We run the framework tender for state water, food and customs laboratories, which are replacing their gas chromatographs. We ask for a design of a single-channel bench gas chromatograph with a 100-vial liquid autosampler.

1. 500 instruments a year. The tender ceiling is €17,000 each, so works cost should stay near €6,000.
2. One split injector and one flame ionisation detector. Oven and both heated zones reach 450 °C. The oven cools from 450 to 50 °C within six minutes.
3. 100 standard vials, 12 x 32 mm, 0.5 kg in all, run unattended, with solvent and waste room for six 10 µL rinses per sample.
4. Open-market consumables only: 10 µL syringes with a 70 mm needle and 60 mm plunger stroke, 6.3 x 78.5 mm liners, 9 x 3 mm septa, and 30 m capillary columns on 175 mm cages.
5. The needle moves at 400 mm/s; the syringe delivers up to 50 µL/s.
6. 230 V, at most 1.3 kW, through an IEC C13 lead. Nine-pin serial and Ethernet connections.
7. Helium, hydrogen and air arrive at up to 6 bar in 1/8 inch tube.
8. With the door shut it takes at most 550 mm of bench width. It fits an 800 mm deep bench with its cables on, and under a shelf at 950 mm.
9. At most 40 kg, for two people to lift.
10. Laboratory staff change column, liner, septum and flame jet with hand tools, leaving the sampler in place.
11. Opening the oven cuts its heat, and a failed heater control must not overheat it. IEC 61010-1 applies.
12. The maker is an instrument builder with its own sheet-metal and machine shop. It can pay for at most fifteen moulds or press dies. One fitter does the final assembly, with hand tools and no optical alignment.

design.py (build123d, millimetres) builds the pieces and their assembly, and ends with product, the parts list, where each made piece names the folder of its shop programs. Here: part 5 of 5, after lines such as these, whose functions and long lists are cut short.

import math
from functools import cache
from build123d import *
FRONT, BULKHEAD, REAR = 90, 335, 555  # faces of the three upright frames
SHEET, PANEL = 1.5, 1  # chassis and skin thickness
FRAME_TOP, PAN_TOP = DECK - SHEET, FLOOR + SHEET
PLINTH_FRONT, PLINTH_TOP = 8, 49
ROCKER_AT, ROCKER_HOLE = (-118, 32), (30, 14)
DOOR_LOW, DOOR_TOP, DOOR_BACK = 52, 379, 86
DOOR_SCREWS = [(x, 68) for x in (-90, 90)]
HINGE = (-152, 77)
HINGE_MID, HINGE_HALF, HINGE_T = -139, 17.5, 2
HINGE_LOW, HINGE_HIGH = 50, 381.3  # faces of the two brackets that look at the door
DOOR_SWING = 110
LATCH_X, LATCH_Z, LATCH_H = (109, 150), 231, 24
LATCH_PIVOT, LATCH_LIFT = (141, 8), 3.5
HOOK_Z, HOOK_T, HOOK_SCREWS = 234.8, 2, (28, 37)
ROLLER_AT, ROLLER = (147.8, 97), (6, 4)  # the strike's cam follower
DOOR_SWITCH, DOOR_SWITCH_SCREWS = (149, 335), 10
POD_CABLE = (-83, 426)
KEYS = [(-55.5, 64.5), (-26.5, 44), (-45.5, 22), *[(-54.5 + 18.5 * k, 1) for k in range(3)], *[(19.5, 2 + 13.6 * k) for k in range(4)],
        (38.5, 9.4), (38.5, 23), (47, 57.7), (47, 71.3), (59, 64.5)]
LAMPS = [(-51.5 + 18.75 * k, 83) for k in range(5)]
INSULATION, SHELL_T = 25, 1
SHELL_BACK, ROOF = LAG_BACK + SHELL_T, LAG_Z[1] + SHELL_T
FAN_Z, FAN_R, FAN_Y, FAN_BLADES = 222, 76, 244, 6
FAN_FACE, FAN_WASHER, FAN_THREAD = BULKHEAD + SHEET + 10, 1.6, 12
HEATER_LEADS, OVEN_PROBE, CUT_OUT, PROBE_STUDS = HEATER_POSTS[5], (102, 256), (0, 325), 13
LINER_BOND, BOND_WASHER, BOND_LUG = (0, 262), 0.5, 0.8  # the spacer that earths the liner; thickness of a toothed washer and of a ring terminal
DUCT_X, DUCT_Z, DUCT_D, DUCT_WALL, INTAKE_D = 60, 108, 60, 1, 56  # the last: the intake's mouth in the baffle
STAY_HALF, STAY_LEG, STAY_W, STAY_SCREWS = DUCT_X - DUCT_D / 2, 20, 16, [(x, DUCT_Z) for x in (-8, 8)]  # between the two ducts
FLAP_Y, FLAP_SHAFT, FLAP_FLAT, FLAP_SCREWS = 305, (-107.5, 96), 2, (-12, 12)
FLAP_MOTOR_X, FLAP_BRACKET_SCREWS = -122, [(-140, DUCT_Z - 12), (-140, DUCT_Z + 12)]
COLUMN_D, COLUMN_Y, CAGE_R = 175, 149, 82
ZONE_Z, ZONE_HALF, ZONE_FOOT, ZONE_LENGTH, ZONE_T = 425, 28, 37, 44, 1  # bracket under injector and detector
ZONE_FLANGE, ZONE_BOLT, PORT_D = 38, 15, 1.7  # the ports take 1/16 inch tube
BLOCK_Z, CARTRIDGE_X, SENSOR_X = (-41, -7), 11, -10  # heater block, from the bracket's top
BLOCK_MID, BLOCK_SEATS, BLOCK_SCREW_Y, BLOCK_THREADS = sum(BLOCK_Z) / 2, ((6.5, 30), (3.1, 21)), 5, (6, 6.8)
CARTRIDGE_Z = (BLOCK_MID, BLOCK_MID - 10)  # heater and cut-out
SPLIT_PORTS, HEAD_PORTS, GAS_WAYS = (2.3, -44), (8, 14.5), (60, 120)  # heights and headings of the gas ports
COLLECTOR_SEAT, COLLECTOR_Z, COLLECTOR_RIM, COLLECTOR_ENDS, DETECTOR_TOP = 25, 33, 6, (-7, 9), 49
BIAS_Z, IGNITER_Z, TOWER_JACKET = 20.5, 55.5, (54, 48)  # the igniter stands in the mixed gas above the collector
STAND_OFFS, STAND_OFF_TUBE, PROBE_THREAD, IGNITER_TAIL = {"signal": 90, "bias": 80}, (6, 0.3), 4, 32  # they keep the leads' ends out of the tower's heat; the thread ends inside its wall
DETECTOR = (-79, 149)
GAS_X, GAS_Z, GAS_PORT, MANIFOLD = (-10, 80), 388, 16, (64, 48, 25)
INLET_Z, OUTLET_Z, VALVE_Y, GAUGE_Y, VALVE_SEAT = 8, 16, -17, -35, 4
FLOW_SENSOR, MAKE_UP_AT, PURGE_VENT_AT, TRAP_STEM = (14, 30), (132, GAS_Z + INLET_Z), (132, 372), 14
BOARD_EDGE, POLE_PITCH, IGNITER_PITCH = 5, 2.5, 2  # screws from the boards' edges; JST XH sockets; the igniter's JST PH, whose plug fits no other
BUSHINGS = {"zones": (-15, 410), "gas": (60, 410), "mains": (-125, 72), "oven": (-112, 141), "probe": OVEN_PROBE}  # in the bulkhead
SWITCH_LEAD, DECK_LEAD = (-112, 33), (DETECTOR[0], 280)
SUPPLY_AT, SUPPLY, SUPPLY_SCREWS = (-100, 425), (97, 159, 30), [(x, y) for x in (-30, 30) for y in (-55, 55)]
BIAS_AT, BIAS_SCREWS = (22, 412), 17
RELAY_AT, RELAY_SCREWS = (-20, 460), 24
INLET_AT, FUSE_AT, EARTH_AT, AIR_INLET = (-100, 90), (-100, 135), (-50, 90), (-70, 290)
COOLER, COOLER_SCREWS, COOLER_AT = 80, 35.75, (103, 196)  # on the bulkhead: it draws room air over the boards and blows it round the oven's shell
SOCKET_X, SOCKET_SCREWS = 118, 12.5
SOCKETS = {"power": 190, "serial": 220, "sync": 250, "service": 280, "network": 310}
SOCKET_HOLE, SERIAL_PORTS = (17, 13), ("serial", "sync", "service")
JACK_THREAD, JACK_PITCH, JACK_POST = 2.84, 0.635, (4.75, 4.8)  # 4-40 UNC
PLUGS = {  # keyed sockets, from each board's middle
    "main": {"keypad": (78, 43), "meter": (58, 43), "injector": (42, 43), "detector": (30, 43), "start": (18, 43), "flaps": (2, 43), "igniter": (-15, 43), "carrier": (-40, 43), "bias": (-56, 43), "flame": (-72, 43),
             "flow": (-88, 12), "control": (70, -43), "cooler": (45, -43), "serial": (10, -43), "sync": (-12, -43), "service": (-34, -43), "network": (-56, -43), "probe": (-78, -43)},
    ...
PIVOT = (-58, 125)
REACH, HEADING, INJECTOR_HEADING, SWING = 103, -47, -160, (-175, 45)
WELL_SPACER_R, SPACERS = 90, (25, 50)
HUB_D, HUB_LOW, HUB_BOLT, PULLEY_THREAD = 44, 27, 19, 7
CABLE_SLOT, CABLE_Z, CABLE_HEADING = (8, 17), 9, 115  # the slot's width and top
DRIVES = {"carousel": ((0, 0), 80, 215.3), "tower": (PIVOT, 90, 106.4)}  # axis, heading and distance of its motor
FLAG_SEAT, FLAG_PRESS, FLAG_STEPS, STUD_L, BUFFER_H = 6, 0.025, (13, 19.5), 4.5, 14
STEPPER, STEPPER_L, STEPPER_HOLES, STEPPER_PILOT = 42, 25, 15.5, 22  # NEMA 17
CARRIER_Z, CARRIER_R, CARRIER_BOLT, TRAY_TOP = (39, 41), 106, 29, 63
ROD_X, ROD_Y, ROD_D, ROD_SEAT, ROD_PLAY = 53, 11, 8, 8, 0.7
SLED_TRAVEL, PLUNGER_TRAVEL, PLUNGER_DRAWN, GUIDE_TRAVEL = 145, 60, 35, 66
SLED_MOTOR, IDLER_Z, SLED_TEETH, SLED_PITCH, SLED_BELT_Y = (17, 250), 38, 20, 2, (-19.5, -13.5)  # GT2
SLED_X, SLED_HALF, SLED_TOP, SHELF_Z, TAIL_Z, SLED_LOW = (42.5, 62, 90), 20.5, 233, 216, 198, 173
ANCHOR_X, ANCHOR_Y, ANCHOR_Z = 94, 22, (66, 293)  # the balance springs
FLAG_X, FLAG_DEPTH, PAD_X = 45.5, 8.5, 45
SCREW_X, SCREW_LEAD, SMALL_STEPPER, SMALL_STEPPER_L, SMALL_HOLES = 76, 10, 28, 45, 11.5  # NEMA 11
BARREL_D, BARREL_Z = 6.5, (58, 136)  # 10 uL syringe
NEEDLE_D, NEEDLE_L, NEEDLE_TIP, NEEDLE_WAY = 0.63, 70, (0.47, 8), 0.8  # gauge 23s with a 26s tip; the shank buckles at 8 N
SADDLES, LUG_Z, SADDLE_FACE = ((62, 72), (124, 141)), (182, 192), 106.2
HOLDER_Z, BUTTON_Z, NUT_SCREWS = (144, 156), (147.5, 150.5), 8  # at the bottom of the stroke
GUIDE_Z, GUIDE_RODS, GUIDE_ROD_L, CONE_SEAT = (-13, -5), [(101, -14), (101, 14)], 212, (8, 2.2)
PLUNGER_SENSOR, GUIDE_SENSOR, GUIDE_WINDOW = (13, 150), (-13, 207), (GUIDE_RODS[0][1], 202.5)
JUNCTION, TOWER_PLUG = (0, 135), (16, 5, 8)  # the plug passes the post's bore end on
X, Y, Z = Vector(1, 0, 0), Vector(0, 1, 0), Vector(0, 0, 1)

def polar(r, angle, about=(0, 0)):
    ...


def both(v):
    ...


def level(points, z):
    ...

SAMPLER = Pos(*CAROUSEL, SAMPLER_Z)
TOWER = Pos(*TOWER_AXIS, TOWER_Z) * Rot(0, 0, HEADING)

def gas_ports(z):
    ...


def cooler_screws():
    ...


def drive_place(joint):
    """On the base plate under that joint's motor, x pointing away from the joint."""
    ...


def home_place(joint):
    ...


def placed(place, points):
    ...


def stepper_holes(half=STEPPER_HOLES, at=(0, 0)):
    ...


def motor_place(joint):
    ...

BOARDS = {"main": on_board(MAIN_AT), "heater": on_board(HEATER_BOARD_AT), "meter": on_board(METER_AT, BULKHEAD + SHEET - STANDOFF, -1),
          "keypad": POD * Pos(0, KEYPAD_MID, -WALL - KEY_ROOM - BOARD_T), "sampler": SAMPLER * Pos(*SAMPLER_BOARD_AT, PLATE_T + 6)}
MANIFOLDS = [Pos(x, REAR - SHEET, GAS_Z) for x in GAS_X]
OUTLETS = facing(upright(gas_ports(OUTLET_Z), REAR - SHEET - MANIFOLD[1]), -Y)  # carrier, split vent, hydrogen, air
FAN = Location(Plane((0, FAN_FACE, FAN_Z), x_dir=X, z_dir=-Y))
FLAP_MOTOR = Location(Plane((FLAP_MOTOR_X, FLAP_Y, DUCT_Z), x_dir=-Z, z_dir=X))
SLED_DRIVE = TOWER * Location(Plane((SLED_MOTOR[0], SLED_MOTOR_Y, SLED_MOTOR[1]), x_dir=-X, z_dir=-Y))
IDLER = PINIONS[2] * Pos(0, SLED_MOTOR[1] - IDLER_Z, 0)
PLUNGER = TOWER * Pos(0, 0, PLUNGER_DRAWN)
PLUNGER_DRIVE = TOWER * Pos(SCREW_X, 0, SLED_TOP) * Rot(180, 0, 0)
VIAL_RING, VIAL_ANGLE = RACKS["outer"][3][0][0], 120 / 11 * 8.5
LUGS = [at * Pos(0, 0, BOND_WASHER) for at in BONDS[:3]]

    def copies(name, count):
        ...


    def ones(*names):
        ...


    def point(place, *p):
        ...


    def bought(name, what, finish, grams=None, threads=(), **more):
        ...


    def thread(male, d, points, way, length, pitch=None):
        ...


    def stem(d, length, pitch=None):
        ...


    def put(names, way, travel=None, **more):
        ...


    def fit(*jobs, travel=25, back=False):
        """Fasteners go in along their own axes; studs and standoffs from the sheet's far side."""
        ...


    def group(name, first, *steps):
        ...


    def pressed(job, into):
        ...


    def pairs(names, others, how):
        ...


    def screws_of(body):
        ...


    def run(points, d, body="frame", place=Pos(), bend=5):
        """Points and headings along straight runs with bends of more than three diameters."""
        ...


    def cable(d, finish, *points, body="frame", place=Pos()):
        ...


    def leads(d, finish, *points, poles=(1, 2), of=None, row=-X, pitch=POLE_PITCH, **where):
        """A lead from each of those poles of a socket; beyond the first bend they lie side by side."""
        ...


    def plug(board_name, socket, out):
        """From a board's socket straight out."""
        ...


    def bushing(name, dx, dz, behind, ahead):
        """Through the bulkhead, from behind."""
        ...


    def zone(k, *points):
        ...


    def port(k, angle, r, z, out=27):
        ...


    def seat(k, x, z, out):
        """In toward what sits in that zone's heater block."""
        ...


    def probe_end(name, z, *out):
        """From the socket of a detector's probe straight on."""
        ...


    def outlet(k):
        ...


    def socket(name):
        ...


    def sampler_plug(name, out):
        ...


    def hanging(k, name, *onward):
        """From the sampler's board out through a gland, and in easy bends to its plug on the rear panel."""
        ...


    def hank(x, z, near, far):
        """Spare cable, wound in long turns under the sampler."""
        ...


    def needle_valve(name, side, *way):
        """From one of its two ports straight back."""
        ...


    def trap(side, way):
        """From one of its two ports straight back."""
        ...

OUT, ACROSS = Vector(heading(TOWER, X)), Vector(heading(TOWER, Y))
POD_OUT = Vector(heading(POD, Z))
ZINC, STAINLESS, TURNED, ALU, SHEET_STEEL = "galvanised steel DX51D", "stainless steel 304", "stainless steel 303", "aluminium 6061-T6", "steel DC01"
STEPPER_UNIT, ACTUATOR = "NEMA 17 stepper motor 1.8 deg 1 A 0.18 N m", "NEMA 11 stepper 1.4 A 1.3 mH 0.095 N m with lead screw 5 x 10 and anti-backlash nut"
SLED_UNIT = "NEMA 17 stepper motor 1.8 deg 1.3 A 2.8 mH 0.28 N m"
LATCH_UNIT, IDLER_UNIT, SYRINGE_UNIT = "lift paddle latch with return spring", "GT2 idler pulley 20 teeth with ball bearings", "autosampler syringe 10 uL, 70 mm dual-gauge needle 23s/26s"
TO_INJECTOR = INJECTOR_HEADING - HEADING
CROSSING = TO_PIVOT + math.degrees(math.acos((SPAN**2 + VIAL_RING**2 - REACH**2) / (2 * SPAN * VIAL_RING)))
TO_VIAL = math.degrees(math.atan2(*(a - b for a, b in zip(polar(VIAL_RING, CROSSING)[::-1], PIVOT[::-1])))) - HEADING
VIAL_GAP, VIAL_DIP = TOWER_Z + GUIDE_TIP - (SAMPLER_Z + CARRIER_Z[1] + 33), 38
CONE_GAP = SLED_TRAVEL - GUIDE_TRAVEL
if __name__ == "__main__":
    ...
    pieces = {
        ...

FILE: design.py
        **bought("Glass liner", "split liner 6.3 x 78.5", "clear", 3.3, material="glass"), **bought("Septum", "high-temperature septum 9 x 3, 400 C", "#2f9e55 rubber", 0.2, material="silicone"),
        **bought("Start switch", "inject switch cap with needle cone 24 V", "stainless steel", 4), **bought("Flame tip", "flame jet with ceramic-insulated tip, 0.28 mm", "stainless steel", 18, material=STAINLESS),
        **bought("Igniter", f"glow plug igniter M5 3.3 V 0.7 A, with a steatite tail 4 x {IGNITER_TAIL}", "steel", 4, stem(5, 8)),
        **{k: v for name, length in STAND_OFFS.items()
           for k, v in bought(f"{name.capitalize()} probe", f"flame detector {name} probe M5, ceramic-insulated sprung pin, stainless stand-off {length} with SMB socket", "stainless steel", 8, stem(5, PROBE_THREAD)).items()},
        **bought("Bias supply", "potted converter 24 V to -190 V, limited to 0.1 mA", "black plastic", 12),
        **bought("Needle valve", "needle valve 1/16 in, 1 to 50 mL/min, panel thread M8 x 1", "brass", 30, thread(True, 8, [(0, 0, 0)], Z, 8, 1), material="brass"),
        **bought("Valve nut", "panel nut M8 x 1", "brass", 1.4, thread(False, 8, [(0, 0, 0)], Z, 3, 1), material="brass"),
        **bought("Gas inlet", "compression fitting 1/8 in tube to M8 x 1, with face seal", "brass", 11, stem(8, 6, 1), material="brass"),
        **bought("Gas outlet", "compression fitting 1/16 in tube to M5, with face seal and frit", "stainless steel", 4, stem(5, 4), material=STAINLESS),
        **bought("Vent fitting", "compression fitting 1/16 in tube to M5, with face seal", "stainless steel", 4, stem(5, 4), material=STAINLESS),
        **bought("Flow sensor", "thermal mass flow sensor 0 to 500 mL/min 5 V, M5 with face seal to 1/16 in tube", "steel", 18, stem(5, 4)),
        **bought("Split trap", "split vent trap with a charcoal cartridge under a screw cap, 1/16 in, panel thread M12 x 1", "aluminium", 30, stem(12, TRAP_STEM, 1), material=ALU),
        **bought("Trap nut", "brass panel nut M12 x 1", "brass", 2, thread(False, 12, [(0, 0, 0)], Z, 3, 1), material="brass"),
        **bought("Make-up inlet", "bulkhead check valve 1/8 in to 1/16 in tube, M8 x 1", "brass", 14, stem(8, 18, 1), material="brass"),
        **bought("Purge vent", "bulkhead union 1/8 in to 1/16 in tube, M8 x 1", "brass", 12, stem(8, 14, 1), material="brass"),
        **bought("Gas valve", "proportional cartridge valve M10 x 1, normally closed, 24 V 2 W, with seals on nose and neck", "steel", 35, stem(10, 7, 1)),
        **bought("Pressure sensor", "pressure sensor M5 10 bar 5 V, with face seal", "steel", 8, stem(5, 3.5)),
        **bought("Large bushing", "snap bushing 25 mm", "black plastic", 1, material="PA6"), **bought("Small bushing", "snap bushing 16 mm", "black plastic", 0.5, material="PA6"),
        **bought("Shield bushing", "snap bushing 19 mm", "black plastic", 0.6, material="PA6"),
        **bought("Power supply", "enclosed power supply 230 V to 24 V 8.4 A 200 W", "aluminium", 520, thread(False, 4, level(SUPPLY_SCREWS, 0), Z, 5.5)),
        **bought("Oven relay", "solid-state relay 250 V 25 A, 24 V input", "black plastic", 90),
        **bought("Mains inlet", "IEC C14 filter inlet 250 V 10 A with T8 A fuse", "black plastic", 70), **bought("Fuse holder", "panel fuse holder M12 x 1 with T8 A fuse for 24 V", "black plastic", 8, stem(12, 10, 1)),
        **bought("Fuse nut", "panel nut M12 x 1", "black plastic", 0.3, thread(False, 12, [(0, 0, 0)], Z, 3, 1), material="PA6"),
        **bought("Toothed washer", "toothed lock washer DIN 6798 A 4.3, stainless", "stainless steel", 0.15, material=STAINLESS),
        **bought("Earth lug", "ring terminal M4", "tin", 0.35, material="copper"),
        **bought("Bond spacer", "stainless hexagon spacer M4 x 25, threaded through", "stainless steel", 6, thread(False, 4, [(0, 0, 0)], Z, INSULATION), material=STAINLESS),
        **bought("Cooling fan", "axial fan 80 x 25 24 V 2 W", "black plastic", 75, thread(False, 4, [(x - COOLER_AT[0], 0, z - COOLER_AT[1]) for x, z in cooler_screws()], -Y, 8)),
        **{k: v for name, what in (("Power socket", "keyed power socket 24 V 10 A"), ("Network socket", "RJ45 socket with serial server 3.3 V"))
           for k, v in bought(name, what, "steel", 10, thread(False, 3, [(x, 0, 0) for x in both(SOCKET_SCREWS)], -Y, 5)).items()},
        **bought("Power plug", "keyed power plug 24 V 10 A", "black plastic", 12), **bought("Serial plug", "D-sub 9 plug", "grey plastic", 14),
        **bought("Signal socket", "D-sub 9 panel socket", "steel", 8, thread(False, JACK_THREAD, [(x, 0, 0) for x in both(SOCKET_SCREWS)], -Y, 5.5, JACK_PITCH)),
        **bought("Jack post", "D-sub jack post 4-40", "stainless steel", 0.8, stem(JACK_THREAD, 6, JACK_PITCH) + thread(False, JACK_THREAD, [(0, 0, JACK_POST[1])], -Z, 4, JACK_PITCH), material=STAINLESS),
        **bought("Plug screw", "D-sub thumb screw 4-40", "steel", 3, thread(True, JACK_THREAD, [(0, 0, -15)], Z, 5, JACK_PITCH), material="steel"),
        **{k: v for name, d, n in (("Short spacer", 4, SPACERS[0]), ("Long spacer", 4, SPACERS[1]), ("Board spacer", 3, 6))
           for k, v in bought(name, f"hexagon spacer M{d} x {n}, male and female", "brass", None, stem(d, STUD_L) + thread(False, d, [(0, 0, n)], -Z, min(n - 1, 8)), material="brass").items()},
        **bought("Cable gland", "cable gland M12 x 1.5 for 5 mm", "black plastic", 4, stem(12, 8, 1.5), material="PA6"),
        "Inner ring": {"bought": "BEARING 6804"}, "Outer ring": {"bought": "BEARING 6804"},
        **bought("Stepper", STEPPER_UNIT, "black paint", 150, thread(False, 3, level(stepper_holes(), 0), -Z, 5)), **bought("Stepper rotor", STEPPER_UNIT, "steel", 35),
        **bought("Sled motor", SLED_UNIT, "black paint", 180, thread(False, 3, level(stepper_holes(), 0), -Z, 5)), **bought("Sled motor rotor", SLED_UNIT, "steel", 50),
        **bought("Pinion", "HTD 3M pulley 12 teeth, bore 5", "aluminium", 5, thread(False, 3, [(2.5, 0, 11)], X, 4.7), material=ALU),
        **bought("Sled pulley", "GT2 pulley 20 teeth, bore 5", "aluminium", 6, thread(False, 3, [(2.5, 0, 11)], X, 5.5), material=ALU),
        **bought("Carousel belt", "timing belt HTD 600-3M-6", "black rubber", 9, material="rubber"), **bought("Tower belt", "timing belt HTD 390-3M-6", "black rubber", 6, material="rubber"),
        **bought("Sled belt", "timing belt 464-2GT-6", "black rubber", 4, material="rubber"),
        **bought("Idler", IDLER_UNIT, "aluminium", 3), **bought("Idler sleeve", IDLER_UNIT, "steel", 1.3),
        **bought("Home switch", "slotted optical switch 5 V", "black plastic", 2), **bought("Buffer", "urethane-sleeved steel stop post 12 x 14, M5", "black rubber", 8, stem(5, STUD_L)),
        **bought("Vial", "sample vial 2 mL 12 x 32 with septum cap", "clear", 5, material="glass", prop=True),
        **bought("Sled rod", "hardened ground shaft 8 h6 x 282", "steel", 111, material="steel"), "Stop pad": {"bought": "FOOT 6x3"},
        **bought("Junction", "keyed 16-way junction socket with flat cable clamp", "white plastic", 6), **bought("Tower plug", "keyed 16-way plug, two rows at 2 mm", "white plastic", 0.7),
        **bought("Sled bush", "linear ball bush LM8UU 8 x 15 x 24", "steel", 13),
        **{k: v for name, way in (("Plunger sensor", "side"), ("Guide sensor", "front"))
           for k, v in bought(name, f"reflective optical sensor 5 V, {way}-looking", "black plastic", 1, thread(False, 3, [(0, 0, 0)], -X, 6)).items()},
        **bought("Plunger motor", ACTUATOR, "black paint", 125, thread(False, 2.5, level(stepper_holes(SMALL_HOLES), 0), -Z, 5)),
        **bought("Lead screw", ACTUATOR, "stainless steel", 50), **bought("Lead nut", ACTUATOR, "black plastic", 2),
        **bought("Syringe", SYRINGE_UNIT, "clear", 7, material="glass"), **bought("Syringe plunger", SYRINGE_UNIT, "stainless steel", 2),
        **bought("Guide rod", f"ground stainless shaft 3 h6 x {GUIDE_ROD_L}, one end M3", "stainless steel", 12, thread(True, 3, [(0, 0, 0)], Z, 7.5), material=STAINLESS), **bought("Guide collar", "clamp collar 3 x 6 x 4", "steel", 0.7, material="steel"),
    }

    bodies = {
        "frame": [],
        "door": [*ones("Door skin", "Door liner", "Door plug", "Plug pan", "Latch case", "Latch clamp"), *copies("Plug spring", 4), *copies("Plug sleeve", 4), *copies("Plug stud", 4), *copies("Hinge bush", 2)],
        "latch": ones("Latch paddle", "Latch hook"),
        "roller": ones("Strike roller"),
        "fan": [*ones("Fan rotor", "Impeller", "Impeller nut"), *copies("Impeller washer", 2)],
        "flaps": [*ones("Flap motor shaft", "Flap coupling", "Flap shaft"), *copies("Flap", 2)],
        "carousel": [*ones("Carousel hub", "Pulley", "Flag pin", "Tray hub", "Carrier", "Vial"), "Outer ring-1", "Outer ring-2", *copies("Outer rack", 3), *copies("Inner rack", 2)],
        "carousel rotor": ["Stepper rotor-1", "Pinion-1"],
        "tower": [*ones("Tower hub", "Tower foot", "Spine", "Tower head", "Idler sleeve", "Sled belt", "Sled motor", "Junction", "Tower plug", "Near shell", "Far shell", "Window"),
                  "Pulley-2", "Flag pin-2", "Outer ring-3", "Outer ring-4", "Home switch-3", *copies("Sled rod", 2), *copies("Stop pad", 2), *copies("Balance spring", 2)],
        "tower rotor": ["Stepper rotor-2", "Pinion-2"],
        "sled rotor": ones("Sled motor rotor", "Sled pulley"),
        "idler": ones("Idler"),
        "sled": [*ones("Sled", "Belt clamp", "Syringe carriage", "Plunger sensor", "Guide sensor", "Plunger motor", "Syringe"), *copies("Sled bush", 4), *copies("Syringe latch", 2), *copies("Guide spring", 2)],
        "plunger rotor": ones("Lead screw"),
        "plunger": ones("Lead nut", "Plunger holder", "Syringe plunger"),
        "guide": ["Needle guide-1", *copies("Guide rod", 2), *copies("Guide collar", 2)],
    }

    def joint(name, kind, on, at, axis, span=None, **more):
        return {"name": name, "type": kind, "on": on, "moves": name, "at": list(at), "axis": list(axis), **({"range": list(span)} if span else {}), **more}

    def zone_group(k, *head):
        n = k + 1
        return [
            group(f"block {n}", f"Heater block-{n}", put([f"Cartridge heater-{n}", f"Zone cut-out-{n}", f"Zone sensor-{n}"], Y, 40), fit(f"cartridge {k}")),
            group(f"body {n}", f"Zone body-{n}", put(f"Lower tube-{n}", Y, 10)),
            group(f"zone {n}", f"Zone bracket-{n}", [] if k else fit("zone nuts"), put(f"@body {n}", Z, 90), put(f"@block {n}", -Z, 80), fit(f"zone body {k}", f"block {k}"), put(f"Column fitting-{n}", -Z, 30), *head),
            put(f"Zone jacket-{n}", Z, 80), put(f"@zone {n}", Z, 120),
        ]

    def spindle(name, n):
        title = name.capitalize()
        rings = lambda k: [f"Inner ring-{k}", f"Outer ring-{k}"]
        return [
            group(f"{name} wheel", f"Pulley-{n}", put(f"Flag pin-{n}", Z, 25)),
            group(f"{name} spindle", f"{title} hub-1", put(rings(2 * n - 1), -Z, 20), put(rings(2 * n), Z, 40), put(f"@{name} wheel", -Z, 20), fit(f"{name} pulley", f"{name} pin")),
            put(f"@{name} spindle", Z, 100), put(f"Lock nut-{n}", Z, 30),
            group(f"{name} drive", f"Motor bracket-{n}", put([f"Stepper-{n}", f"Stepper rotor-{n}"], Z, 40), fit(f"{name} motor"), put(f"Pinion-{n}", -Z, 40), fit(f"{name} pinion", travel=10)),
            put(f"@{name} drive", Z, 70), {"put": [f"{title} belt-1"], "in_place": "wound"},
        ]

    order = group(
        "all", "Pan-1", fit("pan nuts", "foot nuts", "relay nuts"), put(copies("Foot", 4), -Z, 20), fit("feet"),
        group("front", "Front frame-1", fit("front nuts", "pod back nuts", travel=6), put(["Small bushing-1", "Small bushing-2"], -Y, 10), put("Door switch-1", Y, 40), fit("door switch"),
              put(copies("Needle valve", 2), Y, 30), put([*copies("Valve nut", 2), "Split trap-1"], -Y, 20), put("Trap nut-1", Y, 20)),
        put("@front", Z, 40), fit("front"),
        group("outrigger", "Outrigger-1", put("Outrigger foot-1", -Z, 10)), put("@outrigger", -Z, 20), fit("outrigger"),
        group("oven", "Oven shell-1", fit("shell nuts"), fit("shell studs", back=True), put("Rear insulation-1", -Y, 200), put(ones("Floor insulation", "Roof insulation"), -Y, 200),
              put(copies("Side insulation", 2), -Y, 200), put("Bond spacer-1", -Y, 40), put("Toothed washer-2", Y, 20), put("Earth lug-2", Y, 20), fit("shell bond")),
        {"put": ["@oven"], "path": [[0, 40, 0], [0, 0, 450]]}, fit("shell"), put("Mouth gasket-1", -Y, 10), put("Oven liner-1", -Y, 200), put(copies("Baffle post", 4), -Y, 220), fit("baffle posts"),
        put("Toothed washer-5", -Y, 20), fit("liner bond"),
        put(ones("Oven probe", "Thermal cut-out"), Y, 110), fit("probes"),
        group("flap drive", "Flap bracket-1", fit("flap bracket nuts", travel=6), put(ones("Flap motor", "Flap motor shaft"), -X, 30), fit("flap motor"), put("Flap coupling-1", X, 30)),
        group("ducts", "Duct stay-1", fit("stay nuts", travel=6), put("Intake duct-1", -X, 20), put("Vent duct-1", X, 20)),
        group("vents", "@ducts", put("Flap shaft-1", -X, 210), put(copies("Flap", 2), Y, 40), fit("flaps", travel=40), put("@flap drive", -X, 30), fit("coupling")),
        {"put": ["@vents"], "path": [[0, 110, 0], [0, 0, 400]]},
        group("blower", "Fan motor-1", put(copies("Fan mount", 4), -Y, 20)),
        group("can", "Shield-1", put(copies("Shield bushing", 2), -Y, 10)),
        group("bulkhead", "Bulkhead-1", fit("bulkhead nuts", "unit nuts", travel=6), fit("standoffs", back=True), put(copies("Large bushing", len(BUSHINGS)), Y, 10), put("@blower", Y, 130), put("Cooling fan-1", Y, 30), fit("fan motor", "cooler"),
              put(ones("Main board", "Heater board"), Y, 20), put("Electrometer board-1", -Y, 40), fit("boards"), put("@can", -Y, 50), fit("shield"), put("Bias supply-1", Y, 20), fit("bias")),
        {"put": ["@bulkhead"], "path": [[0, 130, 0], [0, 0, 450]]}, fit("bulkhead", "flap bracket"),
        put(["Toothed washer-3", "Toothed washer-4"], Y, 20), put("Earth lug-3", Y, 20), fit("stay"),
        put("Impeller washer-1", -Y, 180), put("Impeller-1", -Y, 180), put("Impeller washer-2", -Y, 180), put("Impeller nut-1", -Y, 180),
        group("baffle", "Baffle-1", put("Oven heater-1", Y, 30), fit("heater"), put("Column hanger-1", -Y, 30), fit("hanger", "hanger nuts")), put("@baffle", -Y, 220), fit("baffle"),
        zone_group(0, put("Glass liner-1", Z, 100), put("Liner seal-1", Z, 20), put("Injector head-1", Z, 30), fit("zone head 0"), put("Septum-1", Z, 10), put("Septum nut-1", Z, 20), put("Start switch-1", Z, 10)),
        zone_group(1, put("Flame tip-1", Z, 100), put("Liner seal-2", Z, 40), put("Detector tower-1", Z, 40), fit("zone head 1"), put("Insulator-1", Z, 40), put("Collector-1", Z, 40), put("Insulator-2", Z, 30),
                   put("Detector cap-1", Z, 20), put("Bias probe-1", Y, 20), put("Signal probe-1", Y, 20), put("Tower jacket-1", Z, 70)),
        fit("zones"), put("Igniter-1", X, 20), {"put": copies("Column nut", 2), "path": [[0, 0, -15], [0, -100, 0]]}, {"put": ["Column-1"], "path": [[0, 0, 9], [0, -100, 0]]},
        put("Exhaust duct-1", Y, 40), put("Duct lagging-1", Y, 240), {"put": ones("Oven relay", "Power supply"), "path": [[0, 0, 8], [0, 240, 0]]}, fit("exhaust", "relay", "supply"),
        [group(f"gas {n}", f"Manifold-{n}", put(outlets, -Y, 20), *(put([f"{name}-{2 * n - 1}", f"{name}-{2 * n}"], way, 20) for name, way in (("Gas inlet", Y), ("Gas valve", Z), ("Pressure sensor", Z))))
         for n, outlets in ((1, ones("Flow sensor", "Vent fitting")), (2, copies("Gas outlet", 2)))],
        group("rear", "Rear panel-1", fit("rear nuts", "inlet nuts", travel=6), fit("earth stud", back=True), put("Toothed washer-1", -Y, 20), put("Earth lug-1", -Y, 20), fit("earth"),
              put(ones("Mains inlet", "Fuse holder"), Y, 50), put("Fuse nut-1", -Y, 40),
              put([*ones("Power socket", "Network socket"), *copies("Signal socket", 3)], -Y, 40), put("@gas 1", -Y, 60), put("@gas 2", -Y, 60), fit("sockets", "manifolds"), put(copies("Jack post", 2 * len(SERIAL_PORTS)), Y, 10),
              put(ones("Make-up inlet", "Purge vent"), Y, 40), put(["Valve nut-3", "Valve nut-4"], -Y, 30)),
        put("@rear", Y, 80), fit("rear"),
        group("latch", "Latch case-1", put("Latch hook-1", Z, 20), fit("hook")),
        group("plug", "Plug pan-1", put("Door plug-1", Y, 30), put(copies("Plug sleeve", 4), Y, 30)),
        group("lining", "Door liner-1", fit("liner nuts", "plug nuts"), put(copies("Plug spring", 4), Y, 40), put("@plug", Y, 50), put(copies("Plug stud", 4), Y, 40)),
        [group(f"hinge {n}", f"Hinge bracket-{n}", put(f"Hinge pin-{n}", way, 12)) for n, way in ((1, Z), (2, -Z))],
        group("door", "Door skin-1", put("Hinge bush-1", -Z, 10), put("Hinge bush-2", Z, 10), {"put": ["@latch"], "path": [[0, -25, 0], [-4, 0, 0], [0, -100, 0]]}, put("Latch clamp-1", Y, 110), fit("latch"), put("@lining", Y, 110), fit("liner"),
              put("@hinge 1", -Z, 15), put("@hinge 2", Z, 15)),
        put("@door", -Y, 60), fit("hinges"), group("strike", "Strike-1", fit("strike nuts", travel=6), put(ones("Roller stud", "Strike roller"), Z, 10), fit("roller", travel=10)),
        {"put": ["@strike"], "path": [[0, 0, -10], [0, 30, 0], [30, 0, 0]]}, fit("strike"),
        group("plinth", "Plinth-1", put("Mains rocker-1", -Y, 30)), put("@plinth", -Y, 100), fit("plinth"),
        group("keypad", "Keypad board-1", put(["Display-1", *copies("Lamp", len(LAMPS))], POD_OUT, 15)),
        group("pod", "Pod-1", put("Key sheet-1", POD_OUT, 10), put([*copies("Key", len(KEYS)), "Start key-1"], -POD_OUT, 15), put("@keypad", -POD_OUT, 70), fit("keypad")),
        group("pod back", "Pod back-1", fit("ear nuts", travel=6)), put("@pod back", -Y, 80), fit("pod back"), put("@pod", -Y, 100), fit("pod"),
        put("Side panel-1", -X, 20), put("Side panel-2", X, 20), fit("sides"),
        group("deck", "Deck-1", fit("bar nuts", "hood nut"), put("Small bushing-3", Z, 10)), put("@deck", Z, 130), fit("deck"), put("Injector hatch-1", Z, 20), fit("hatch"),
        put("Purge cover-1", -Y, 80), group("hood", "Detector cover-1", put("Flue shield-1", -Z, 70), fit("flue shield", travel=70)), put("@hood", Z, 110), fit("hood"),
        group("bar", "Mounting bar-1", fit("bar dowel")), put("@bar", Z, 20), fit("bar"),
        group("base", "Base plate-1", put(ones("Carousel post", "Tower post"), Z, 20), fit("posts"), put(["Home switch-1", "Home switch-2", *copies("Buffer", 2)], Z, 20), fit("home"),
              spindle("carousel", 1), spindle("tower", 2), fit("brackets"), put([*copies("Short spacer", 3), *copies("Long spacer", 2), *copies("Board spacer", 4)], Z, 20),
              put("Sampler board-1", Z, 20), fit("sampler board"), put(copies("Cable gland", 2), -Z, 20), put("Bowl-1", Z, 120), fit("bowl"), put("Wash tray-1", Z, 50)),
        put("@base", Z, 30), fit("plate", travel=70),
        group("tray", "Tray hub-1", put("Carrier-1", -Z, 10), fit("carrier")), put("@tray", Z, 50),
        [put(name, Z, 50) for name in (*copies("Inner rack", 2), *copies("Outer rack", 3), "Vial-1")],
        group("holder", "Plunger holder-1", put("Lead nut-1", -Z, 20), fit("lead nut")),

        group("sled", "Sled-1", put(["Sled bush-1", "Sled bush-3"], -Z, 20), put(["Sled bush-2", "Sled bush-4"], Z, 20), fit("sled flag"), put(ones("Plunger motor", "Lead screw"), Z, 110),
              fit("plunger motor"), put("@holder", -Z, 70), group("carriage", "Syringe carriage-1", fit("sled anchor")), put("@carriage", OUT, 30),
              put("Plunger sensor-1", ACROSS, 20), put("Guide sensor-1", -ACROSS, 20), fit("carriage"),
              put(ones("Syringe", "Syringe plunger"), OUT, 20), put(copies("Syringe latch", 2), OUT, 10), fit("syringe", "button", travel=10),
              put(copies("Guide collar", 2), OUT, 15), put(copies("Guide spring", 2), OUT, 15), group("guide", "Needle guide-1", put(copies("Guide rod", 2), Z, 15)), put("@guide", -Z, 230)),
        group("spine", "Spine-1", put("Stop pad-1", Z, 10), put("Stop pad-2", -Z, 10), put(ones("Sled motor", "Sled motor rotor"), ACROSS, 40), fit("sled motor"), put("Sled pulley-1", -ACROSS, 30),
              fit("sled pinion", travel=10), put(ones("Idler", "Idler sleeve"), -ACROSS, 20), fit("idler"), put("Junction-1", ACROSS, 20), fit("junction")),
        group("head", "Tower head-1", put("Home switch-3", -Z, 20), fit("sled home", "head anchor")),
        group("tower", "Tower foot-1", put("@spine", Z, 20), fit("foot"), put("@sled", OUT, 80), put(copies("Sled rod", 2), Z, 300), put("@head", Z, 30), fit("head"),
              {"put": ["Sled belt-1"], "in_place": "wound"}, put("Belt clamp-1", -ACROSS, 20), fit("belt clamp"), put(copies("Balance spring", 2), OUT, 80)),
        group("near", "Near shell-1", fit("near inserts")), group("far", "Far shell-1", fit("far inserts")),
        put("@tower", Z, 40), fit("boss", travel=12), put("Tower plug-1", -Z, 15), put("@near", -ACROSS, 60), put("@far", ACROSS, 60), fit("shells"), put("Window-1", OUT, 30), fit("window"),
        put(ones("Power plug", "Serial plug"), Y, 20), put(copies("Plug screw", 2), Y, 20),
    )["steps"]
    for name, moving in (("blower", "Fan rotor-1"), ("latch", "Latch paddle-1")):
        next(step for step in order if step.get("group") == name)["steps"][0]["put"].append(moving)

    RED, BLACK, SIGNAL, BROWN, PIPE = "red plastic", "black rubber", "grey plastic", "brown plastic", "stainless steel"
    SLEEVED = "white fabric"  # silicone leads in glass-fibre sleeve, wherever they pass the oven or a heated zone
    COAX = "white plastic"  # low-noise coaxial cable in PTFE, 200 C
    STEM_BACK = SHELL_BACK + 12
    SUPPLY_TERMINALS = lambda x, top: [(SUPPLY_AT[0] + x, SUPPLY_AT[1] + 73, PAN_TOP + 20), (SUPPLY_AT[0] + x, SUPPLY_AT[1] + 73, top)]
    RELAY_TERMINALS = lambda y, top: [(RELAY_AT[0] + 14, RELAY_AT[1] + y, PAN_TOP + 23), (RELAY_AT[0] + 14, RELAY_AT[1] + y, top)]
    TO_ROCKER = lambda dx: [(SWITCH_LEAD[0] + dx, 300, SWITCH_LEAD[1]), (SWITCH_LEAD[0] + dx, 70, SWITCH_LEAD[1]), (ROCKER_AT[0] + dx, 45, ROCKER_AT[1]), (ROCKER_AT[0] + dx, PLINTH_FRONT + 20.16, ROCKER_AT[1])]
    FROM_DECK = lambda dx: [(DECK_LEAD[0] + dx, DECK_LEAD[1], z) for z in (ZONE_Z + COLLECTOR_Z, 412)]
    FEED = ("in", "out")  # from the rear panel inward; the split vent runs the other way
    SLOT_WAY = polar(60, CABLE_HEADING, PIVOT)

    product = {
        "name": "Gas chromatograph with 100-vial liquid sampler",
        "yearly": 500,
        "pieces": pieces,
        "bodies": {name: members + screws_of(name) for name, members in bodies.items()},
        # The lock nuts, and the screws in pulleys, pinions, coupling, flaps and belt clamp, go in with thread-locking compound
        "joins": [
            *pressed("pan nuts", "Pan-1"), *pressed("foot nuts", "Pan-1"), *pressed("front nuts", "Front frame-1"), *pressed("bulkhead nuts", "Bulkhead-1"), *pressed("standoffs", "Bulkhead-1"),
            *pressed("rear nuts", "Rear panel-1"), *pressed("earth stud", "Rear panel-1"), *pressed("shell nuts", "Oven shell-1"), *pressed("shell studs", "Oven shell-1"),
            *pressed("zone nuts", "Zone bracket-1"), *pairs(copies("Lower tube", 2), copies("Zone body", 2), "braze"), *pressed("liner nuts", "Door liner-1"), *pressed("plug nuts", "Door liner-1"), *pressed("bar nuts", "Deck-1"),
            *pressed("relay nuts", "Pan-1"), *pressed("pod back nuts", "Front frame-1"), *pressed("unit nuts", "Bulkhead-1"), *pressed("inlet nuts", "Rear panel-1"),
            *pressed("flap bracket nuts", "Flap bracket-1"), *pressed("strike nuts", "Strike-1"), *pressed("ear nuts", "Pod back-1"), *pressed("hood nut", "Deck-1"),
            *pressed("stay nuts", "Duct stay-1"), *pairs(ones("Intake duct", "Vent duct"), "Duct stay-1", "weld"),  # TIG, along both edges of each leg, with a rod through the shaft's holes
            *pressed("near inserts", "Near shell-1"), *pressed("far inserts", "Far shell-1"),  # heat-set
            *pairs(copies("Shield bushing", 2), "Shield-1", "snap"),
            *pressed("bar dowel", "Mounting bar-1"), *pairs(copies("Flag pin", 2), copies("Pulley", 2), "press"), *pressed("carousel pin", "Carousel hub-1"), *pressed("tower pin", "Tower hub-1"),
            *pressed("head anchor", "Tower head-1"), *pressed("sled anchor", "Syringe carriage-1"), *pressed("sled flag", "Sled-1"),
            *pairs(copies("Large bushing", len(BUSHINGS)), "Bulkhead-1", "snap"), *pairs(copies("Small bushing", 3), ["Front frame-1", "Front frame-1", "Deck-1"], "snap"),
            *pairs(["Plug pan-1", *copies("Plug sleeve", 4)], "Door plug-1", "glue"),  # silicate cement, on the pad's cool side
            *pairs(copies("Hinge bush", 2), "Door skin-1", "snap"), *pairs(copies("Hinge pin", 2), copies("Hinge bracket", 2), "press"),
            *pairs(copies("Inner ring", 4), ["Carousel post-1"] * 2 + ["Tower post-1"] * 2, "press"),  # a transition fit, which the lock nut can shift
            *pairs(copies("Outer ring", 4), ["Carousel hub-1"] * 2 + ["Tower hub-1"] * 2, "press"),
            *pairs(copies("Sled bush", 4), "Sled-1", "glue"),  # retaining compound in H7 bores, since a press would pinch their balls
            *pairs(copies("Guide collar", 2), copies("Guide rod", 2), "clamp"),
            ["Outrigger foot-1", "Outrigger-1", "glue"],
            *pairs(copies("Stop pad", 2), "Spine-1", "glue"), *pairs(["Display-1", *copies("Lamp", len(LAMPS))], "Keypad board-1", "solder"), ["Key sheet-1", "Pod-1", "glue"],
            ["Mains rocker-1", "Plinth-1", "snap"],
            ["Start switch-1", "Septum nut-1", "press"],  # held by its own spring ring
            ["Power plug-1", "Power socket-1", "press"], ["Tower plug-1", "Junction-1", "press"],  # held by their contacts and their own locks
            ["Purge cover-1", "Front frame-1", "snap"], ["Tower jacket-1", "Zone bracket-2", "rests"], ["Duct lagging-1", "Exhaust duct-1", "rests"],
            ["Column-1", "Column hanger-1", "rests"], ["Wash tray-1", "Bowl-1", "rests"],
            ["Tray hub-1", "Carousel hub-1", "rests"], *pairs([*copies("Outer rack", 3), *copies("Inner rack", 2)], "Carrier-1", "rests"), ["Vial-1", "Outer rack-1", "rests"],
        ],
        "joints": [
            joint("carousel", "hinge", "frame", point(SAMPLER, 0, 0, HUB_LOW), Z),
            joint("carousel rotor", "hinge", "frame", point(motor_place("carousel")), Z),
            joint("tower", "hinge", "frame", point(SAMPLER, *PIVOT, HUB_LOW), Z, [a - HEADING for a in SWING]),
            joint("tower rotor", "hinge", "frame", point(motor_place("tower")), Z),
            joint("sled", "slide", "tower", point(TOWER, ROD_X, 0, SHELF_Z), -Z, [0, SLED_TRAVEL], after={"tower": TO_INJECTOR, "guide": GUIDE_TRAVEL}),
            joint("sled rotor", "hinge", "tower", point(SLED_DRIVE), ACROSS),
            joint("idler", "hinge", "tower", point(IDLER), ACROSS),
            joint("plunger", "slide", "sled", point(PLUNGER, SCREW_X, 0, HOLDER_Z[0]), Z, [-PLUNGER_DRAWN, PLUNGER_TRAVEL - PLUNGER_DRAWN]),
            joint("plunger rotor", "hinge", "sled", point(PLUNGER_DRIVE), Z),
            joint("guide", "slide", "sled", point(TOWER, GUIDE_RODS[0][0], 0, SADDLES[0][1]), Z, [0, GUIDE_TRAVEL + 1]),
            joint("fan", "hinge", "frame", point(FAN), -Y),
            joint("flaps", "hinge", "frame", point(FLAP_MOTOR), X, [0, 90]),
            joint("door", "hinge", "frame", (*HINGE, DOOR_LOW), -Z, [0, DOOR_SWING], after={"latch": LATCH_LIFT}),
            joint("latch", "hinge", "door", (*LATCH_PIVOT, LATCH_Z), Z, [0, LATCH_LIFT], holds_by=["Latch paddle-1", "Latch case-1"]),
            joint("roller", "hinge", "frame", (*ROLLER_AT, HOOK_Z), Z),
        ],
        "stops": [
            {"joint": "sled", "at": 0, "between": ["Sled-1", "Stop pad-2"]}, {"joint": "sled", "at": SLED_TRAVEL, "between": ["Sled-1", "Stop pad-1"]},
            {"joint": "plunger", "at": -PLUNGER_DRAWN, "between": ["Syringe plunger-1", "Syringe-1"]}, {"joint": "plunger", "at": PLUNGER_TRAVEL - PLUNGER_DRAWN, "between": ["Plunger holder-1", "Sled-1"]},
            {"joint": "guide", "at": 0, "between": ["Guide collar-1", "Syringe carriage-1"]}, {"joint": "guide", "at": GUIDE_TRAVEL + 1, "between": ["Needle guide-1", "Syringe carriage-1"]},
            {"joint": "door", "at": 0, "between": ["Door plug-1", "Oven liner-1"]},
        ],
        "couples": [
            {"follows": "carousel rotor", "drive": "carousel", "between": ["Pinion-1", "Pulley-1"], "belt": "Carousel belt-1"},
            {"follows": "tower rotor", "drive": "tower", "between": ["Pinion-2", "Pulley-2"], "belt": "Tower belt-1"},
            {"follows": "sled rotor", "drive": "sled", "ratio": 360 / (SLED_TEETH * SLED_PITCH), "between": ["Sled pulley-1", "Belt clamp-1"], "belt": "Sled belt-1"},
            {"follows": "idler", "drive": "sled rotor", "between": ["Idler-1", "Sled pulley-1"], "belt": "Sled belt-1"},
            {"follows": "plunger rotor", "drive": "plunger", "ratio": -360 / SCREW_LEAD, "between": ["Lead screw-1", "Lead nut-1"], "unit": True},
        ],
        "springs": [
            *[{"copy": name, "from": ["tower", point(TOWER, ANCHOR_X, y, ANCHOR_Z[1] - 1.5)], "to": ["sled", point(TOWER, ANCHOR_X, y, ANCHOR_Z[0] + 1.5)]} for name, y in zip(copies("Balance spring", 2), both(ANCHOR_Y))],
            *[{"copy": name, "from": ["sled", point(TOWER, *p, LUG_Z[0])], "to": ["guide", point(TOWER, *p, SADDLES[0][1] + 4)]} for name, p in zip(copies("Guide spring", 2), GUIDE_RODS)],
        ],
        "drives": [
            {"joint": "carousel", "by": ["Stepper-1", "Stepper rotor-1"], "rated": 0.9, "peak": 1.3, "speed": 90},
            {"joint": "tower", "by": ["Stepper-2", "Stepper rotor-2"], "rated": 0.9, "peak": 1.3, "speed": 90},
            {"joint": "sled", "by": ones("Sled motor", "Sled motor rotor"), "rated": 30, "peak": 42, "speed": 400},
            {"joint": "plunger", "by": ["Plunger motor-1", "Lead screw-1"], "rated": 20, "peak": 30, "speed": 300},
            {"joint": "fan", "by": ["Fan motor-1", "Fan rotor-1"], "rated": 0.1, "peak": 0.2, "speed": 2700 * 6},
            {"joint": "flaps", "by": ["Flap motor-1", "Flap motor shaft-1"], "rated": 0.3, "peak": 0.4, "speed": 30},
        ],
        "tools": [{"on": "Syringe-1", "at": point(TOWER, REACH, 0, BARREL_Z[0] - NEEDLE_L), "payload_kg": 0.01}, {"on": "Carrier-1", "at": point(SAMPLER, 0, 0, CARRIER_Z[1]), "payload_kg": 0.5}],
        # Rails. 230 V 5.7 A: fused inlet, two-pole rocker, heater board; from there the supply, the fan motor (relay K2) and the oven coil (two-pole safety relay K1, then the solid-state relay).
        # 24 V 8.4 A: supply, fuse, heater board (K1's coil runs through door switch and thermal cut-out), main board 1.2 A, sampler socket 2 A.
        # Each 60 W cartridge lies behind relay K3, its MOSFET and the cut-out in its own block. -190 V 0.1 mA: the bias supply, for the flame tip.
        # 5 V 1 A and 3.3 V 1 A: converters on the main board, for controller, keypad, electrometer, gas sensors, igniter and network socket; the sampler board makes its own 5 V.
        # The electrometer filters its 5 V and makes -0.23 V from it; it holds the collector at earth, as the tower and the coax's screen are.
        # Main board: three Pt100 inputs, four pressure sensors, flow sensor, start switch, flap driver, four valve MOSFETs, igniter, cooling fan, serial ports; each has its own lead below.
        # Sampler board: four TMC2226 stepper drivers of 2 A, cooled by its earth plane, which give each motor its rated current while it runs and a third of it at rest (the sled keeps all of it while it is down);
        # four home inputs, and the guide sensor, which finds a vial, an empty pocket or an obstacle before the needle does. The tower's multicore passes up the hollow post
        # to the junction, for the sled's motor and home switch; a flat loop goes on to the plunger's motor and the two sensors.
        # No joint has a brake or encoder, and the instrument has no stop button: the rocker cuts all drives.
        # Earth: a stud of its own on the rear panel, with wires to the inlet, the supply, the fan motor, the spacer between oven shell and liner, and the ducts' stay, the last two over toothed washers;
        # the baffle bonds through its posts and the exhaust duct through its screw; a braid to the door; deck and side panels bond through masked patches under their screws.
        # Mains and 24 V cables have two cores, of which the return passes by the fuse holder and the solid-state relay; multicores are drawn as one cable
        # Gas. The carrier's valve sets the total flow by the flow sensor; the split vent leaves through its trap to a valve that holds the column's head pressure, and out at the rear.
        # The septum purge leaves through its needle valve to a vent of its own on the rear panel, where a flow meter sets it and a line can lead it to the extraction.
        # Hydrogen and air are metered by pressure over a frit; make-up gas comes from an inlet of its own, through a check valve and its needle valve.
        # Gas tubes are brazed into the bare bodies, the injector's head, the detector's tower and one tee; all but the two lower ones are drawn as cables
        "cables": [
            cable(5, SLEEVED, (INLET_AT[0], REAR - 42, INLET_AT[1]), (INLET_AT[0], 470, INLET_AT[1]), *bushing("mains", 4, 0, 400, 300)[:1], (BUSHINGS["mains"][0] + 4, 322, BUSHINGS["mains"][1]), *TO_ROCKER(3)),
            cable(5, SLEEVED, *plug("heater", "mains", 40), (-129, 387, 72), (-129, 322, 72), *TO_ROCKER(-3)),
            cable(2.5, "green plastic", (INLET_AT[0] + 8, REAR - 42, INLET_AT[1]), (INLET_AT[0] + 8, 495, INLET_AT[1]), (EARTH_AT[0], 495, EARTH_AT[1]), (EARTH_AT[0], REAR - 10, EARTH_AT[1])),
            cable(2.5, "green plastic", (EARTH_AT[0], REAR - 10, EARTH_AT[1]), (EARTH_AT[0], 520, EARTH_AT[1]), (-30, 490, FAN_Z - 15), (-30, FAN_FACE + 70, FAN_Z - 15)),
            cable(2.5, "green plastic", (EARTH_AT[0], REAR - 10, EARTH_AT[1]), (EARTH_AT[0], 525, EARTH_AT[1]), *SUPPLY_TERMINALS(28, 75)[::-1]),
            cable(2.5, "green fabric", point(LUGS[1], 0, 0, 3), (LINER_BOND[0], 306, LINER_BOND[1]), *bushing("oven", 0, -6, 390, 312)[::-1], (EARTH_AT[0], 505, EARTH_AT[1]), (EARTH_AT[0], REAR - 10, EARTH_AT[1])),
            cable(2.5, "green fabric", point(LUGS[2], 0, 0, 3), (STAY_SCREWS[0][0], 380, STAY_SCREWS[0][1]), (EARTH_AT[0], 515, EARTH_AT[1]), (EARTH_AT[0], REAR - 10, EARTH_AT[1])),
            {"d": 0.8, "finish": "tin", "through": run([(-130, FRONT - HINGE_T - 2.2, HINGE_HIGH + 14), (-130, 76, HINGE_HIGH + 14), (-142, 62, DOOR_TOP + 2), (-132, 56, DOOR_TOP + 2)], 0.8)
             + run([(DOOR_SCREWS[0][0] - x, DOOR_SCREWS[0][1], DOOR_TOP + 0.6) for x in (12, 2.8)], 0.8, "door")},
            cable(5, BROWN, *plug("heater", "supply", 100), (-130, 447, 100), *SUPPLY_TERMINALS(-30, 100)[::-1]),
            cable(5, BROWN, *plug("heater", "oven", 70), (-94, 417, 100), *RELAY_TERMINALS(-20, 100)[::-1]),
            cable(4, SLEEVED, *RELAY_TERMINALS(20, 125), (-112, 420, 125), *bushing("oven", 0, 0, 380, 318), (HEATER_LEADS[0], 318, HEATER_LEADS[1]), (HEATER_LEADS[0], SHELL_BACK + 6, HEATER_LEADS[1])),
            cable(4, BROWN, *plug("heater", "fan", 35), (-78, 382, FAN_Z), (-43, 382, FAN_Z)),
            *leads(1.5, RED, *plug("heater", "relay", 130), *[(RELAY_AT[0] - 14, RELAY_AT[1] + 17, z) for z in (100, PAN_TOP + 23)]),
            cable(4, RED, *SUPPLY_TERMINALS(0, 135), (FUSE_AT[0], REAR - 30, FUSE_AT[1])),
            cable(4, RED, (FUSE_AT[0], REAR - 26, FUSE_AT[1] + 6), (FUSE_AT[0], REAR - 26, 175), (-122, 440, 260), *plug("heater", "dc", 60)[::-1]),
            cable(4, RED, (FUSE_AT[0] + 6, REAR - 26, FUSE_AT[1]), (-60, REAR - 26, FUSE_AT[1]), (-20, 510, SOCKETS["power"]), *socket("power")),
            cable(4, SIGNAL, *plug("heater", "control", 35), *plug("main", "control", 35)[::-1]),
            cable(2, SLEEVED, *plug("heater", "interlock", 25), (-134, 372, 146), *bushing("oven", -6, 5, 355, 308), (-118, 308, CUT_OUT[1]), (CUT_OUT[0], 308, CUT_OUT[1]), (CUT_OUT[0], STEM_BACK, CUT_OUT[1])),
            cable(2, SLEEVED, (CUT_OUT[0] + 8, SHELL_BACK + 10, CUT_OUT[1]), (DOOR_SWITCH[0], SHELL_BACK + 10, DOOR_SWITCH[1]), (DOOR_SWITCH[0], FRONT + SHEET + 20, DOOR_SWITCH[1])),
            cable(2, SLEEVED, *[(DOOR_SWITCH[0], y, DOOR_SWITCH[1] + 6) for y in (FRONT + SHEET + 20, 304)], (-106, 304, DOOR_SWITCH[1] + 6), *bushing("oven", 6, 5, 355, 304)[::-1], (-131, 376, 146),
                  *[(x + 2.5, y, z) for x, y, z in plug("heater", "interlock", 29)[::-1]]),
            *[lead for k, name in enumerate(("injector", "detector")) for lead in (
                *leads(1.8, SLEEVED, *plug("heater", name, 45 + 6 * k), *bushing("zones", 5 - 10 * k, -6, 392 + 6 * k, 300), *seat(k, CARTRIDGE_X, CARTRIDGE_Z[0], 70))[:1],
                *leads(1.8, SLEEVED, *plug("heater", name, 45 + 6 * k), *bushing("zones", 5 - 10 * k, -6, 392 + 6 * k, 300), *seat(k, CARTRIDGE_X, CARTRIDGE_Z[1], 70))[1:],
                cable(1.8, SLEEVED, *seat(k, CARTRIDGE_X + 1.1, CARTRIDGE_Z[0] + 2, 42)[::-1], *seat(k, CARTRIDGE_X - 1.1, CARTRIDGE_Z[1] - 2, 42)),
                *leads(1, SLEEVED, *plug("main", name, 20), *bushing("zones", 7 - 14 * k, 0, 367, 295), *seat(k, SENSOR_X, BLOCK_MID, 60)))],
            *leads(1, SLEEVED, *plug("main", "probe", 25), *bushing("probe", 0, 0, 372, STEM_BACK)),
            cable(4, SIGNAL, *plug("main", "keypad", 35), *bushing("zones", 0, 6, 382, 295), (-28, 260, 434), (-28, 135, 434), (-50, 116, POD_CABLE[1]), (POD_CABLE[0], 116, POD_CABLE[1]), (POD_CABLE[0], 70, POD_CABLE[1]),
                  *(point(BOARDS["keypad"], *PLUGS["keypad"]["main"], z) for z in (-14, 0))),
            cable(3, SIGNAL, *plug("main", "meter", 28), *bushing("zones", -6, 5, 375, 285), *plug("meter", "main", 40)[::-1]),
            cable(3, COAX, *probe_end("signal", COLLECTOR_Z), *FROM_DECK(0), *plug("meter", "probe", 45)[::-1]),
            *leads(1.2, RED, *plug("main", "bias", 18), *[(BIAS_AT[0] + 6, y, BIAS_AT[1]) for y in (364.6, BULKHEAD + SHEET + 12)]),
            cable(3, COAX, *[(BIAS_AT[0] - 6, y, BIAS_AT[1]) for y in (BULKHEAD + SHEET + 12, 364)], *bushing("zones", 7, -3, 364, 286), (DETECTOR[0], 253, 412), *probe_end("bias", BIAS_Z, 13)[::-1]),
            *leads(1.2, SLEEVED, *plug("main", "igniter", 23), *bushing("zones", 6, 5, 370, 290), *FROM_DECK(4)[::-1], *zone(1, (54, 90, COLLECTOR_Z + 6), (54, 0, IGNITER_Z), (14 + IGNITER_TAIL, 0, IGNITER_Z)), pitch=IGNITER_PITCH),
            *leads(1, SLEEVED, *plug("main", "start", 15), *bushing("zones", 0, 0, 362, 290), *zone(0, (0, 50, 17), (0, 14, 17), (0, 14, 29.5), (0, 9, 29.5))),
            *leads(1, SIGNAL, *plug("main", "flaps", 31), *bushing("zones", 0, -7, 378, 318), (-35, 318, 360), *[(FLAP_MOTOR_X - 20, FLAP_Y, z) for z in (200, DUCT_Z + 16.5)], poles=range(1, 6)),
            *leads(1.2, RED, *plug("main", "cooler", 80), (-20, 427, 280), *[(COOLER_AT[0], y, COOLER_AT[1]) for y in (420, BULKHEAD + SHEET + 22)]),
            *[cable(3, SIGNAL, *plug("main", name, 100 + 8 * k), *socket(name)) for k, name in enumerate(("serial", "sync", "service", "network"))],
            *[lead for at, name in zip(MANIFOLDS, ("carrier", "flame")) for k, x in enumerate(both(GAS_PORT))
              for y, z, r, poles in ((VALVE_Y, 21, 8, (1, 2 + k)), (GAUGE_Y, 10, 5, (4, 5 + k, 7)))
              for lead in leads(1, RED, *plug("main", name, 80 + z + 4 * k), *(point(at, x, y + dy, MANIFOLD[2] + z) for dy in (-30, -r)), poles=poles, of=7)],
            *leads(1, RED, *plug("main", "flow", 95), *(Vector(point(OUTLETS[0], 0, 0, 20)) + Z * z for z in (25, FLOW_SENSOR[0] / 2)), poles=(1, 2, 3)),
            cable(1.6, PIPE, *outlet(0), *bushing("gas", -6, 4, 400, 290), (20, 240, 426), (20, 195, 433), *port(0, 120, ZONE_FLANGE / 2, HEAD_PORTS[0])[::-1]),
            cable(1.6, PIPE, *port(0, 60, 8, HEAD_PORTS[1]), (72, 200, 436), (72, 245, 424), (108, 245, 424), *needle_valve("purge", -1, 200)[::-1]),
            cable(1.6, PIPE, *needle_valve("purge", 1, 255), *bushing("gas", 0, 4, 400, 295)[::-1], *[(PURGE_VENT_AT[0], y, PURGE_VENT_AT[1]) for y in (450, REAR - 14)]),
            cable(1.6, PIPE, *port(0, 60, ZONE_FLANGE / 2, SPLIT_PORTS[0]), (72, 190, 427.3), (84, 190, 427.3), *trap(-1, 175)[::-1]),
            cable(1.6, PIPE, *zone(0, (0, 39.6, SPLIT_PORTS[1]), (0, 70, SPLIT_PORTS[1])), (78, 219, 410), (78, 190, 427.3)),
            cable(1.6, PIPE, *trap(1, 215), *bushing("gas", 6, 4, 400, 290)[::-1], *outlet(1)[::-1]),
            cable(1.6, PIPE, *outlet(2), *bushing("gas", -6, -4, 400, 280), *zone(1, (0, 70, SPLIT_PORTS[1]), (0, 39.6, SPLIT_PORTS[1]))),
            cable(1.6, PIPE, *outlet(3), *bushing("gas", 0, -4, 400, 270), (-60, 245, 420), (-110, 245, 420), (-110, 195, 439.5), *port(1, 120, 11, HEAD_PORTS[1], 36)[::-1]),
            cable(1.6, PIPE, *[(MAKE_UP_AT[0], y, MAKE_UP_AT[1]) for y in (REAR - 18, 450)], *bushing("gas", 6, -4, 400, 290), *needle_valve("make-up", 1, 215)[::-1]),
            cable(1.6, PIPE, *needle_valve("make-up", -1, 200), (-50, 200, 427.3), *port(1, 60, ZONE_FLANGE / 2, SPLIT_PORTS[0], 36)[::-1]),
            *[cable(0.5, "#b5651d plastic", *zone(k, (0, 0, -96), (0, 0, -112)), (side * COLUMN_D / 2 + side * 2, COLUMN_Y, FAN_Z + 30), (side * COLUMN_D / 2 + side * 2, COLUMN_Y, FAN_Z)) for k, side in ((0, 1), (1, -1))],
            hanging(1, "power", *hank(229, 383, 305, 390), (266, 312, 345), (274, 345, 295), (250, 385, 255), (210, 630, 215)),
            hanging(0, "serial", (229, 331, 345), (300, 440, 110), (320, 560, 12), (200, 640, 12)),
            *[lead for name in DRIVES
              for lead in leads(1.3, SIGNAL, *sampler_plug(f"{name} motor", 50), *placed(drive_place(name), [(x, 0, 45) for x in (40, STEPPER / 2)]), poles=range(1, 5), row=X, place=SAMPLER)],
            *leads(1, SIGNAL, *sampler_plug("carousel flag", 24), (5, 262, 12), (2, 80, 12), *placed(home_place("carousel"), [(4, 20, 6), (4, 3.1, 6)]), poles=(1, 2, 3), row=X, place=SAMPLER),
            *leads(1, SIGNAL, *sampler_plug("flag", 24), (-109, 265, 16), (-109, 130, 12), *placed(home_place("tower"), [(4, -10, 6), (4, -3.1, 6)]), poles=(1, 2, 3), row=X, place=SAMPLER),
            {"d": 4, "finish": BLACK, "through": run([*sampler_plug("tower", 42), (-88, 270, 30), *level([(-88, 220), SLOT_WAY, PIVOT], CABLE_Z), (*PIVOT, 50)], 4, place=SAMPLER)
             + run([(0, 0, 10), (0, 0, 40), (0, 4, 80), (0, 4, JUNCTION[1] - 1 - TOWER_PLUG[2])], 4, "tower", TOWER)},
            *leads(1.3, SIGNAL, (0, 2, JUNCTION[1] + 6), (0, 2, 170), (SLED_MOTOR[0], 8, 205), (SLED_MOTOR[0], 8, SLED_MOTOR[1] - STEPPER / 2), poles=range(1, 5), body="tower", place=TOWER),
            *leads(1, SIGNAL, (-10, 4, JUNCTION[1] + 6), (-10, 4, 278), (FLAG_X - 3.1, 4, 278), poles=(1, 2, 3), row=Y, body="tower", place=TOWER),
            *[{"d": 0.5, "finish": "white plastic", "through": [["tower", point(TOWER, 10, 8 - step, JUNCTION[1] - 6), [0, 0, -1]]]
               + run([(SLED_X[0] - 1, 12 - step, SLED_LOW + 4), *level([(SLED_X[0] - 1, 12 - step), (50, 19), (SCREW_X, 24), (SCREW_X, SMALL_STEPPER / 2)], 250 + step)], 0.5, "sled", TOWER)} for step in (0, 3)],
            *[lead for side, (y, z), way in ((1, PLUNGER_SENSOR, 175), (-1, GUIDE_SENSOR, 186))
              for lead in leads(1, SIGNAL, *[(SCREW_X + 6, side * u, 244) for u in (SMALL_STEPPER / 2, 22)], (SCREW_X + 6, side * 22, way), (SCREW_X + 10, y, way), (SCREW_X + 10, y, z - 6 * math.copysign(1, z - way)),
                                poles=(1, 2, 3), body="sled", place=TOWER)],
        ],
        "order": order,
        "show": [
            {"move": {"carousel": CROSSING - VIAL_ANGLE, "tower": TO_VIAL, "plunger": -PLUNGER_DRAWN}, "seconds": 1},
            {"move": {"sled": VIAL_DIP, "guide": VIAL_DIP - VIAL_GAP}, "seconds": 0.5},
            {"move": {"plunger": PLUNGER_TRAVEL - PLUNGER_DRAWN - 5}, "seconds": 0.6},
            {"move": {"sled": 0, "guide": 0}, "seconds": 0.4},
            {"move": {"tower": TO_INJECTOR}, "seconds": 0.7},
            {"move": {"sled": CONE_GAP}, "seconds": 0.4},
            {"move": {"sled": SLED_TRAVEL, "guide": GUIDE_TRAVEL}, "seconds": 0.4},
            {"move": {"plunger": -PLUNGER_DRAWN, "fan": 360}, "seconds": 0.4},
            {"move": {"sled": CONE_GAP, "guide": 0, "fan": 720}, "seconds": 0.4},
            {"move": {"sled": 0, "fan": 1080}, "seconds": 0.4},
            {"move": {"tower": 0, "carousel": 200, "fan": 2160, "flaps": 90}, "seconds": 1.4},
        ],
        "carries": [{"on": ["Carrier-1"], "newtons": 5}],
        "spec": {
            "grams": 34700,
            "volts": 230, "watts": 1300,
            "hot": {"Oven heater-1": 450, "Cartridge heater-1": 450, "Cartridge heater-2": 450},
            "flows": [{"of": gas, "bar": 6, "bore": 1.5, **dict(zip(ends, ([x, REAR + 10, z], point(at, 0, 0, 9))))}
                      for (gas, ends), (x, z), at in zip((("helium", FEED), ("helium", FEED[::-1]), ("hydrogen", FEED), ("air", FEED)), gas_ports(INLET_Z), OUTLETS)]
            + [{"of": "helium", "bar": 1, "bore": 1.5, **{end: [PURGE_VENT_AT[0], REAR + y, PURGE_VENT_AT[1]] for end, y in zip(FEED, (-12, 10))}}],
        },
    }
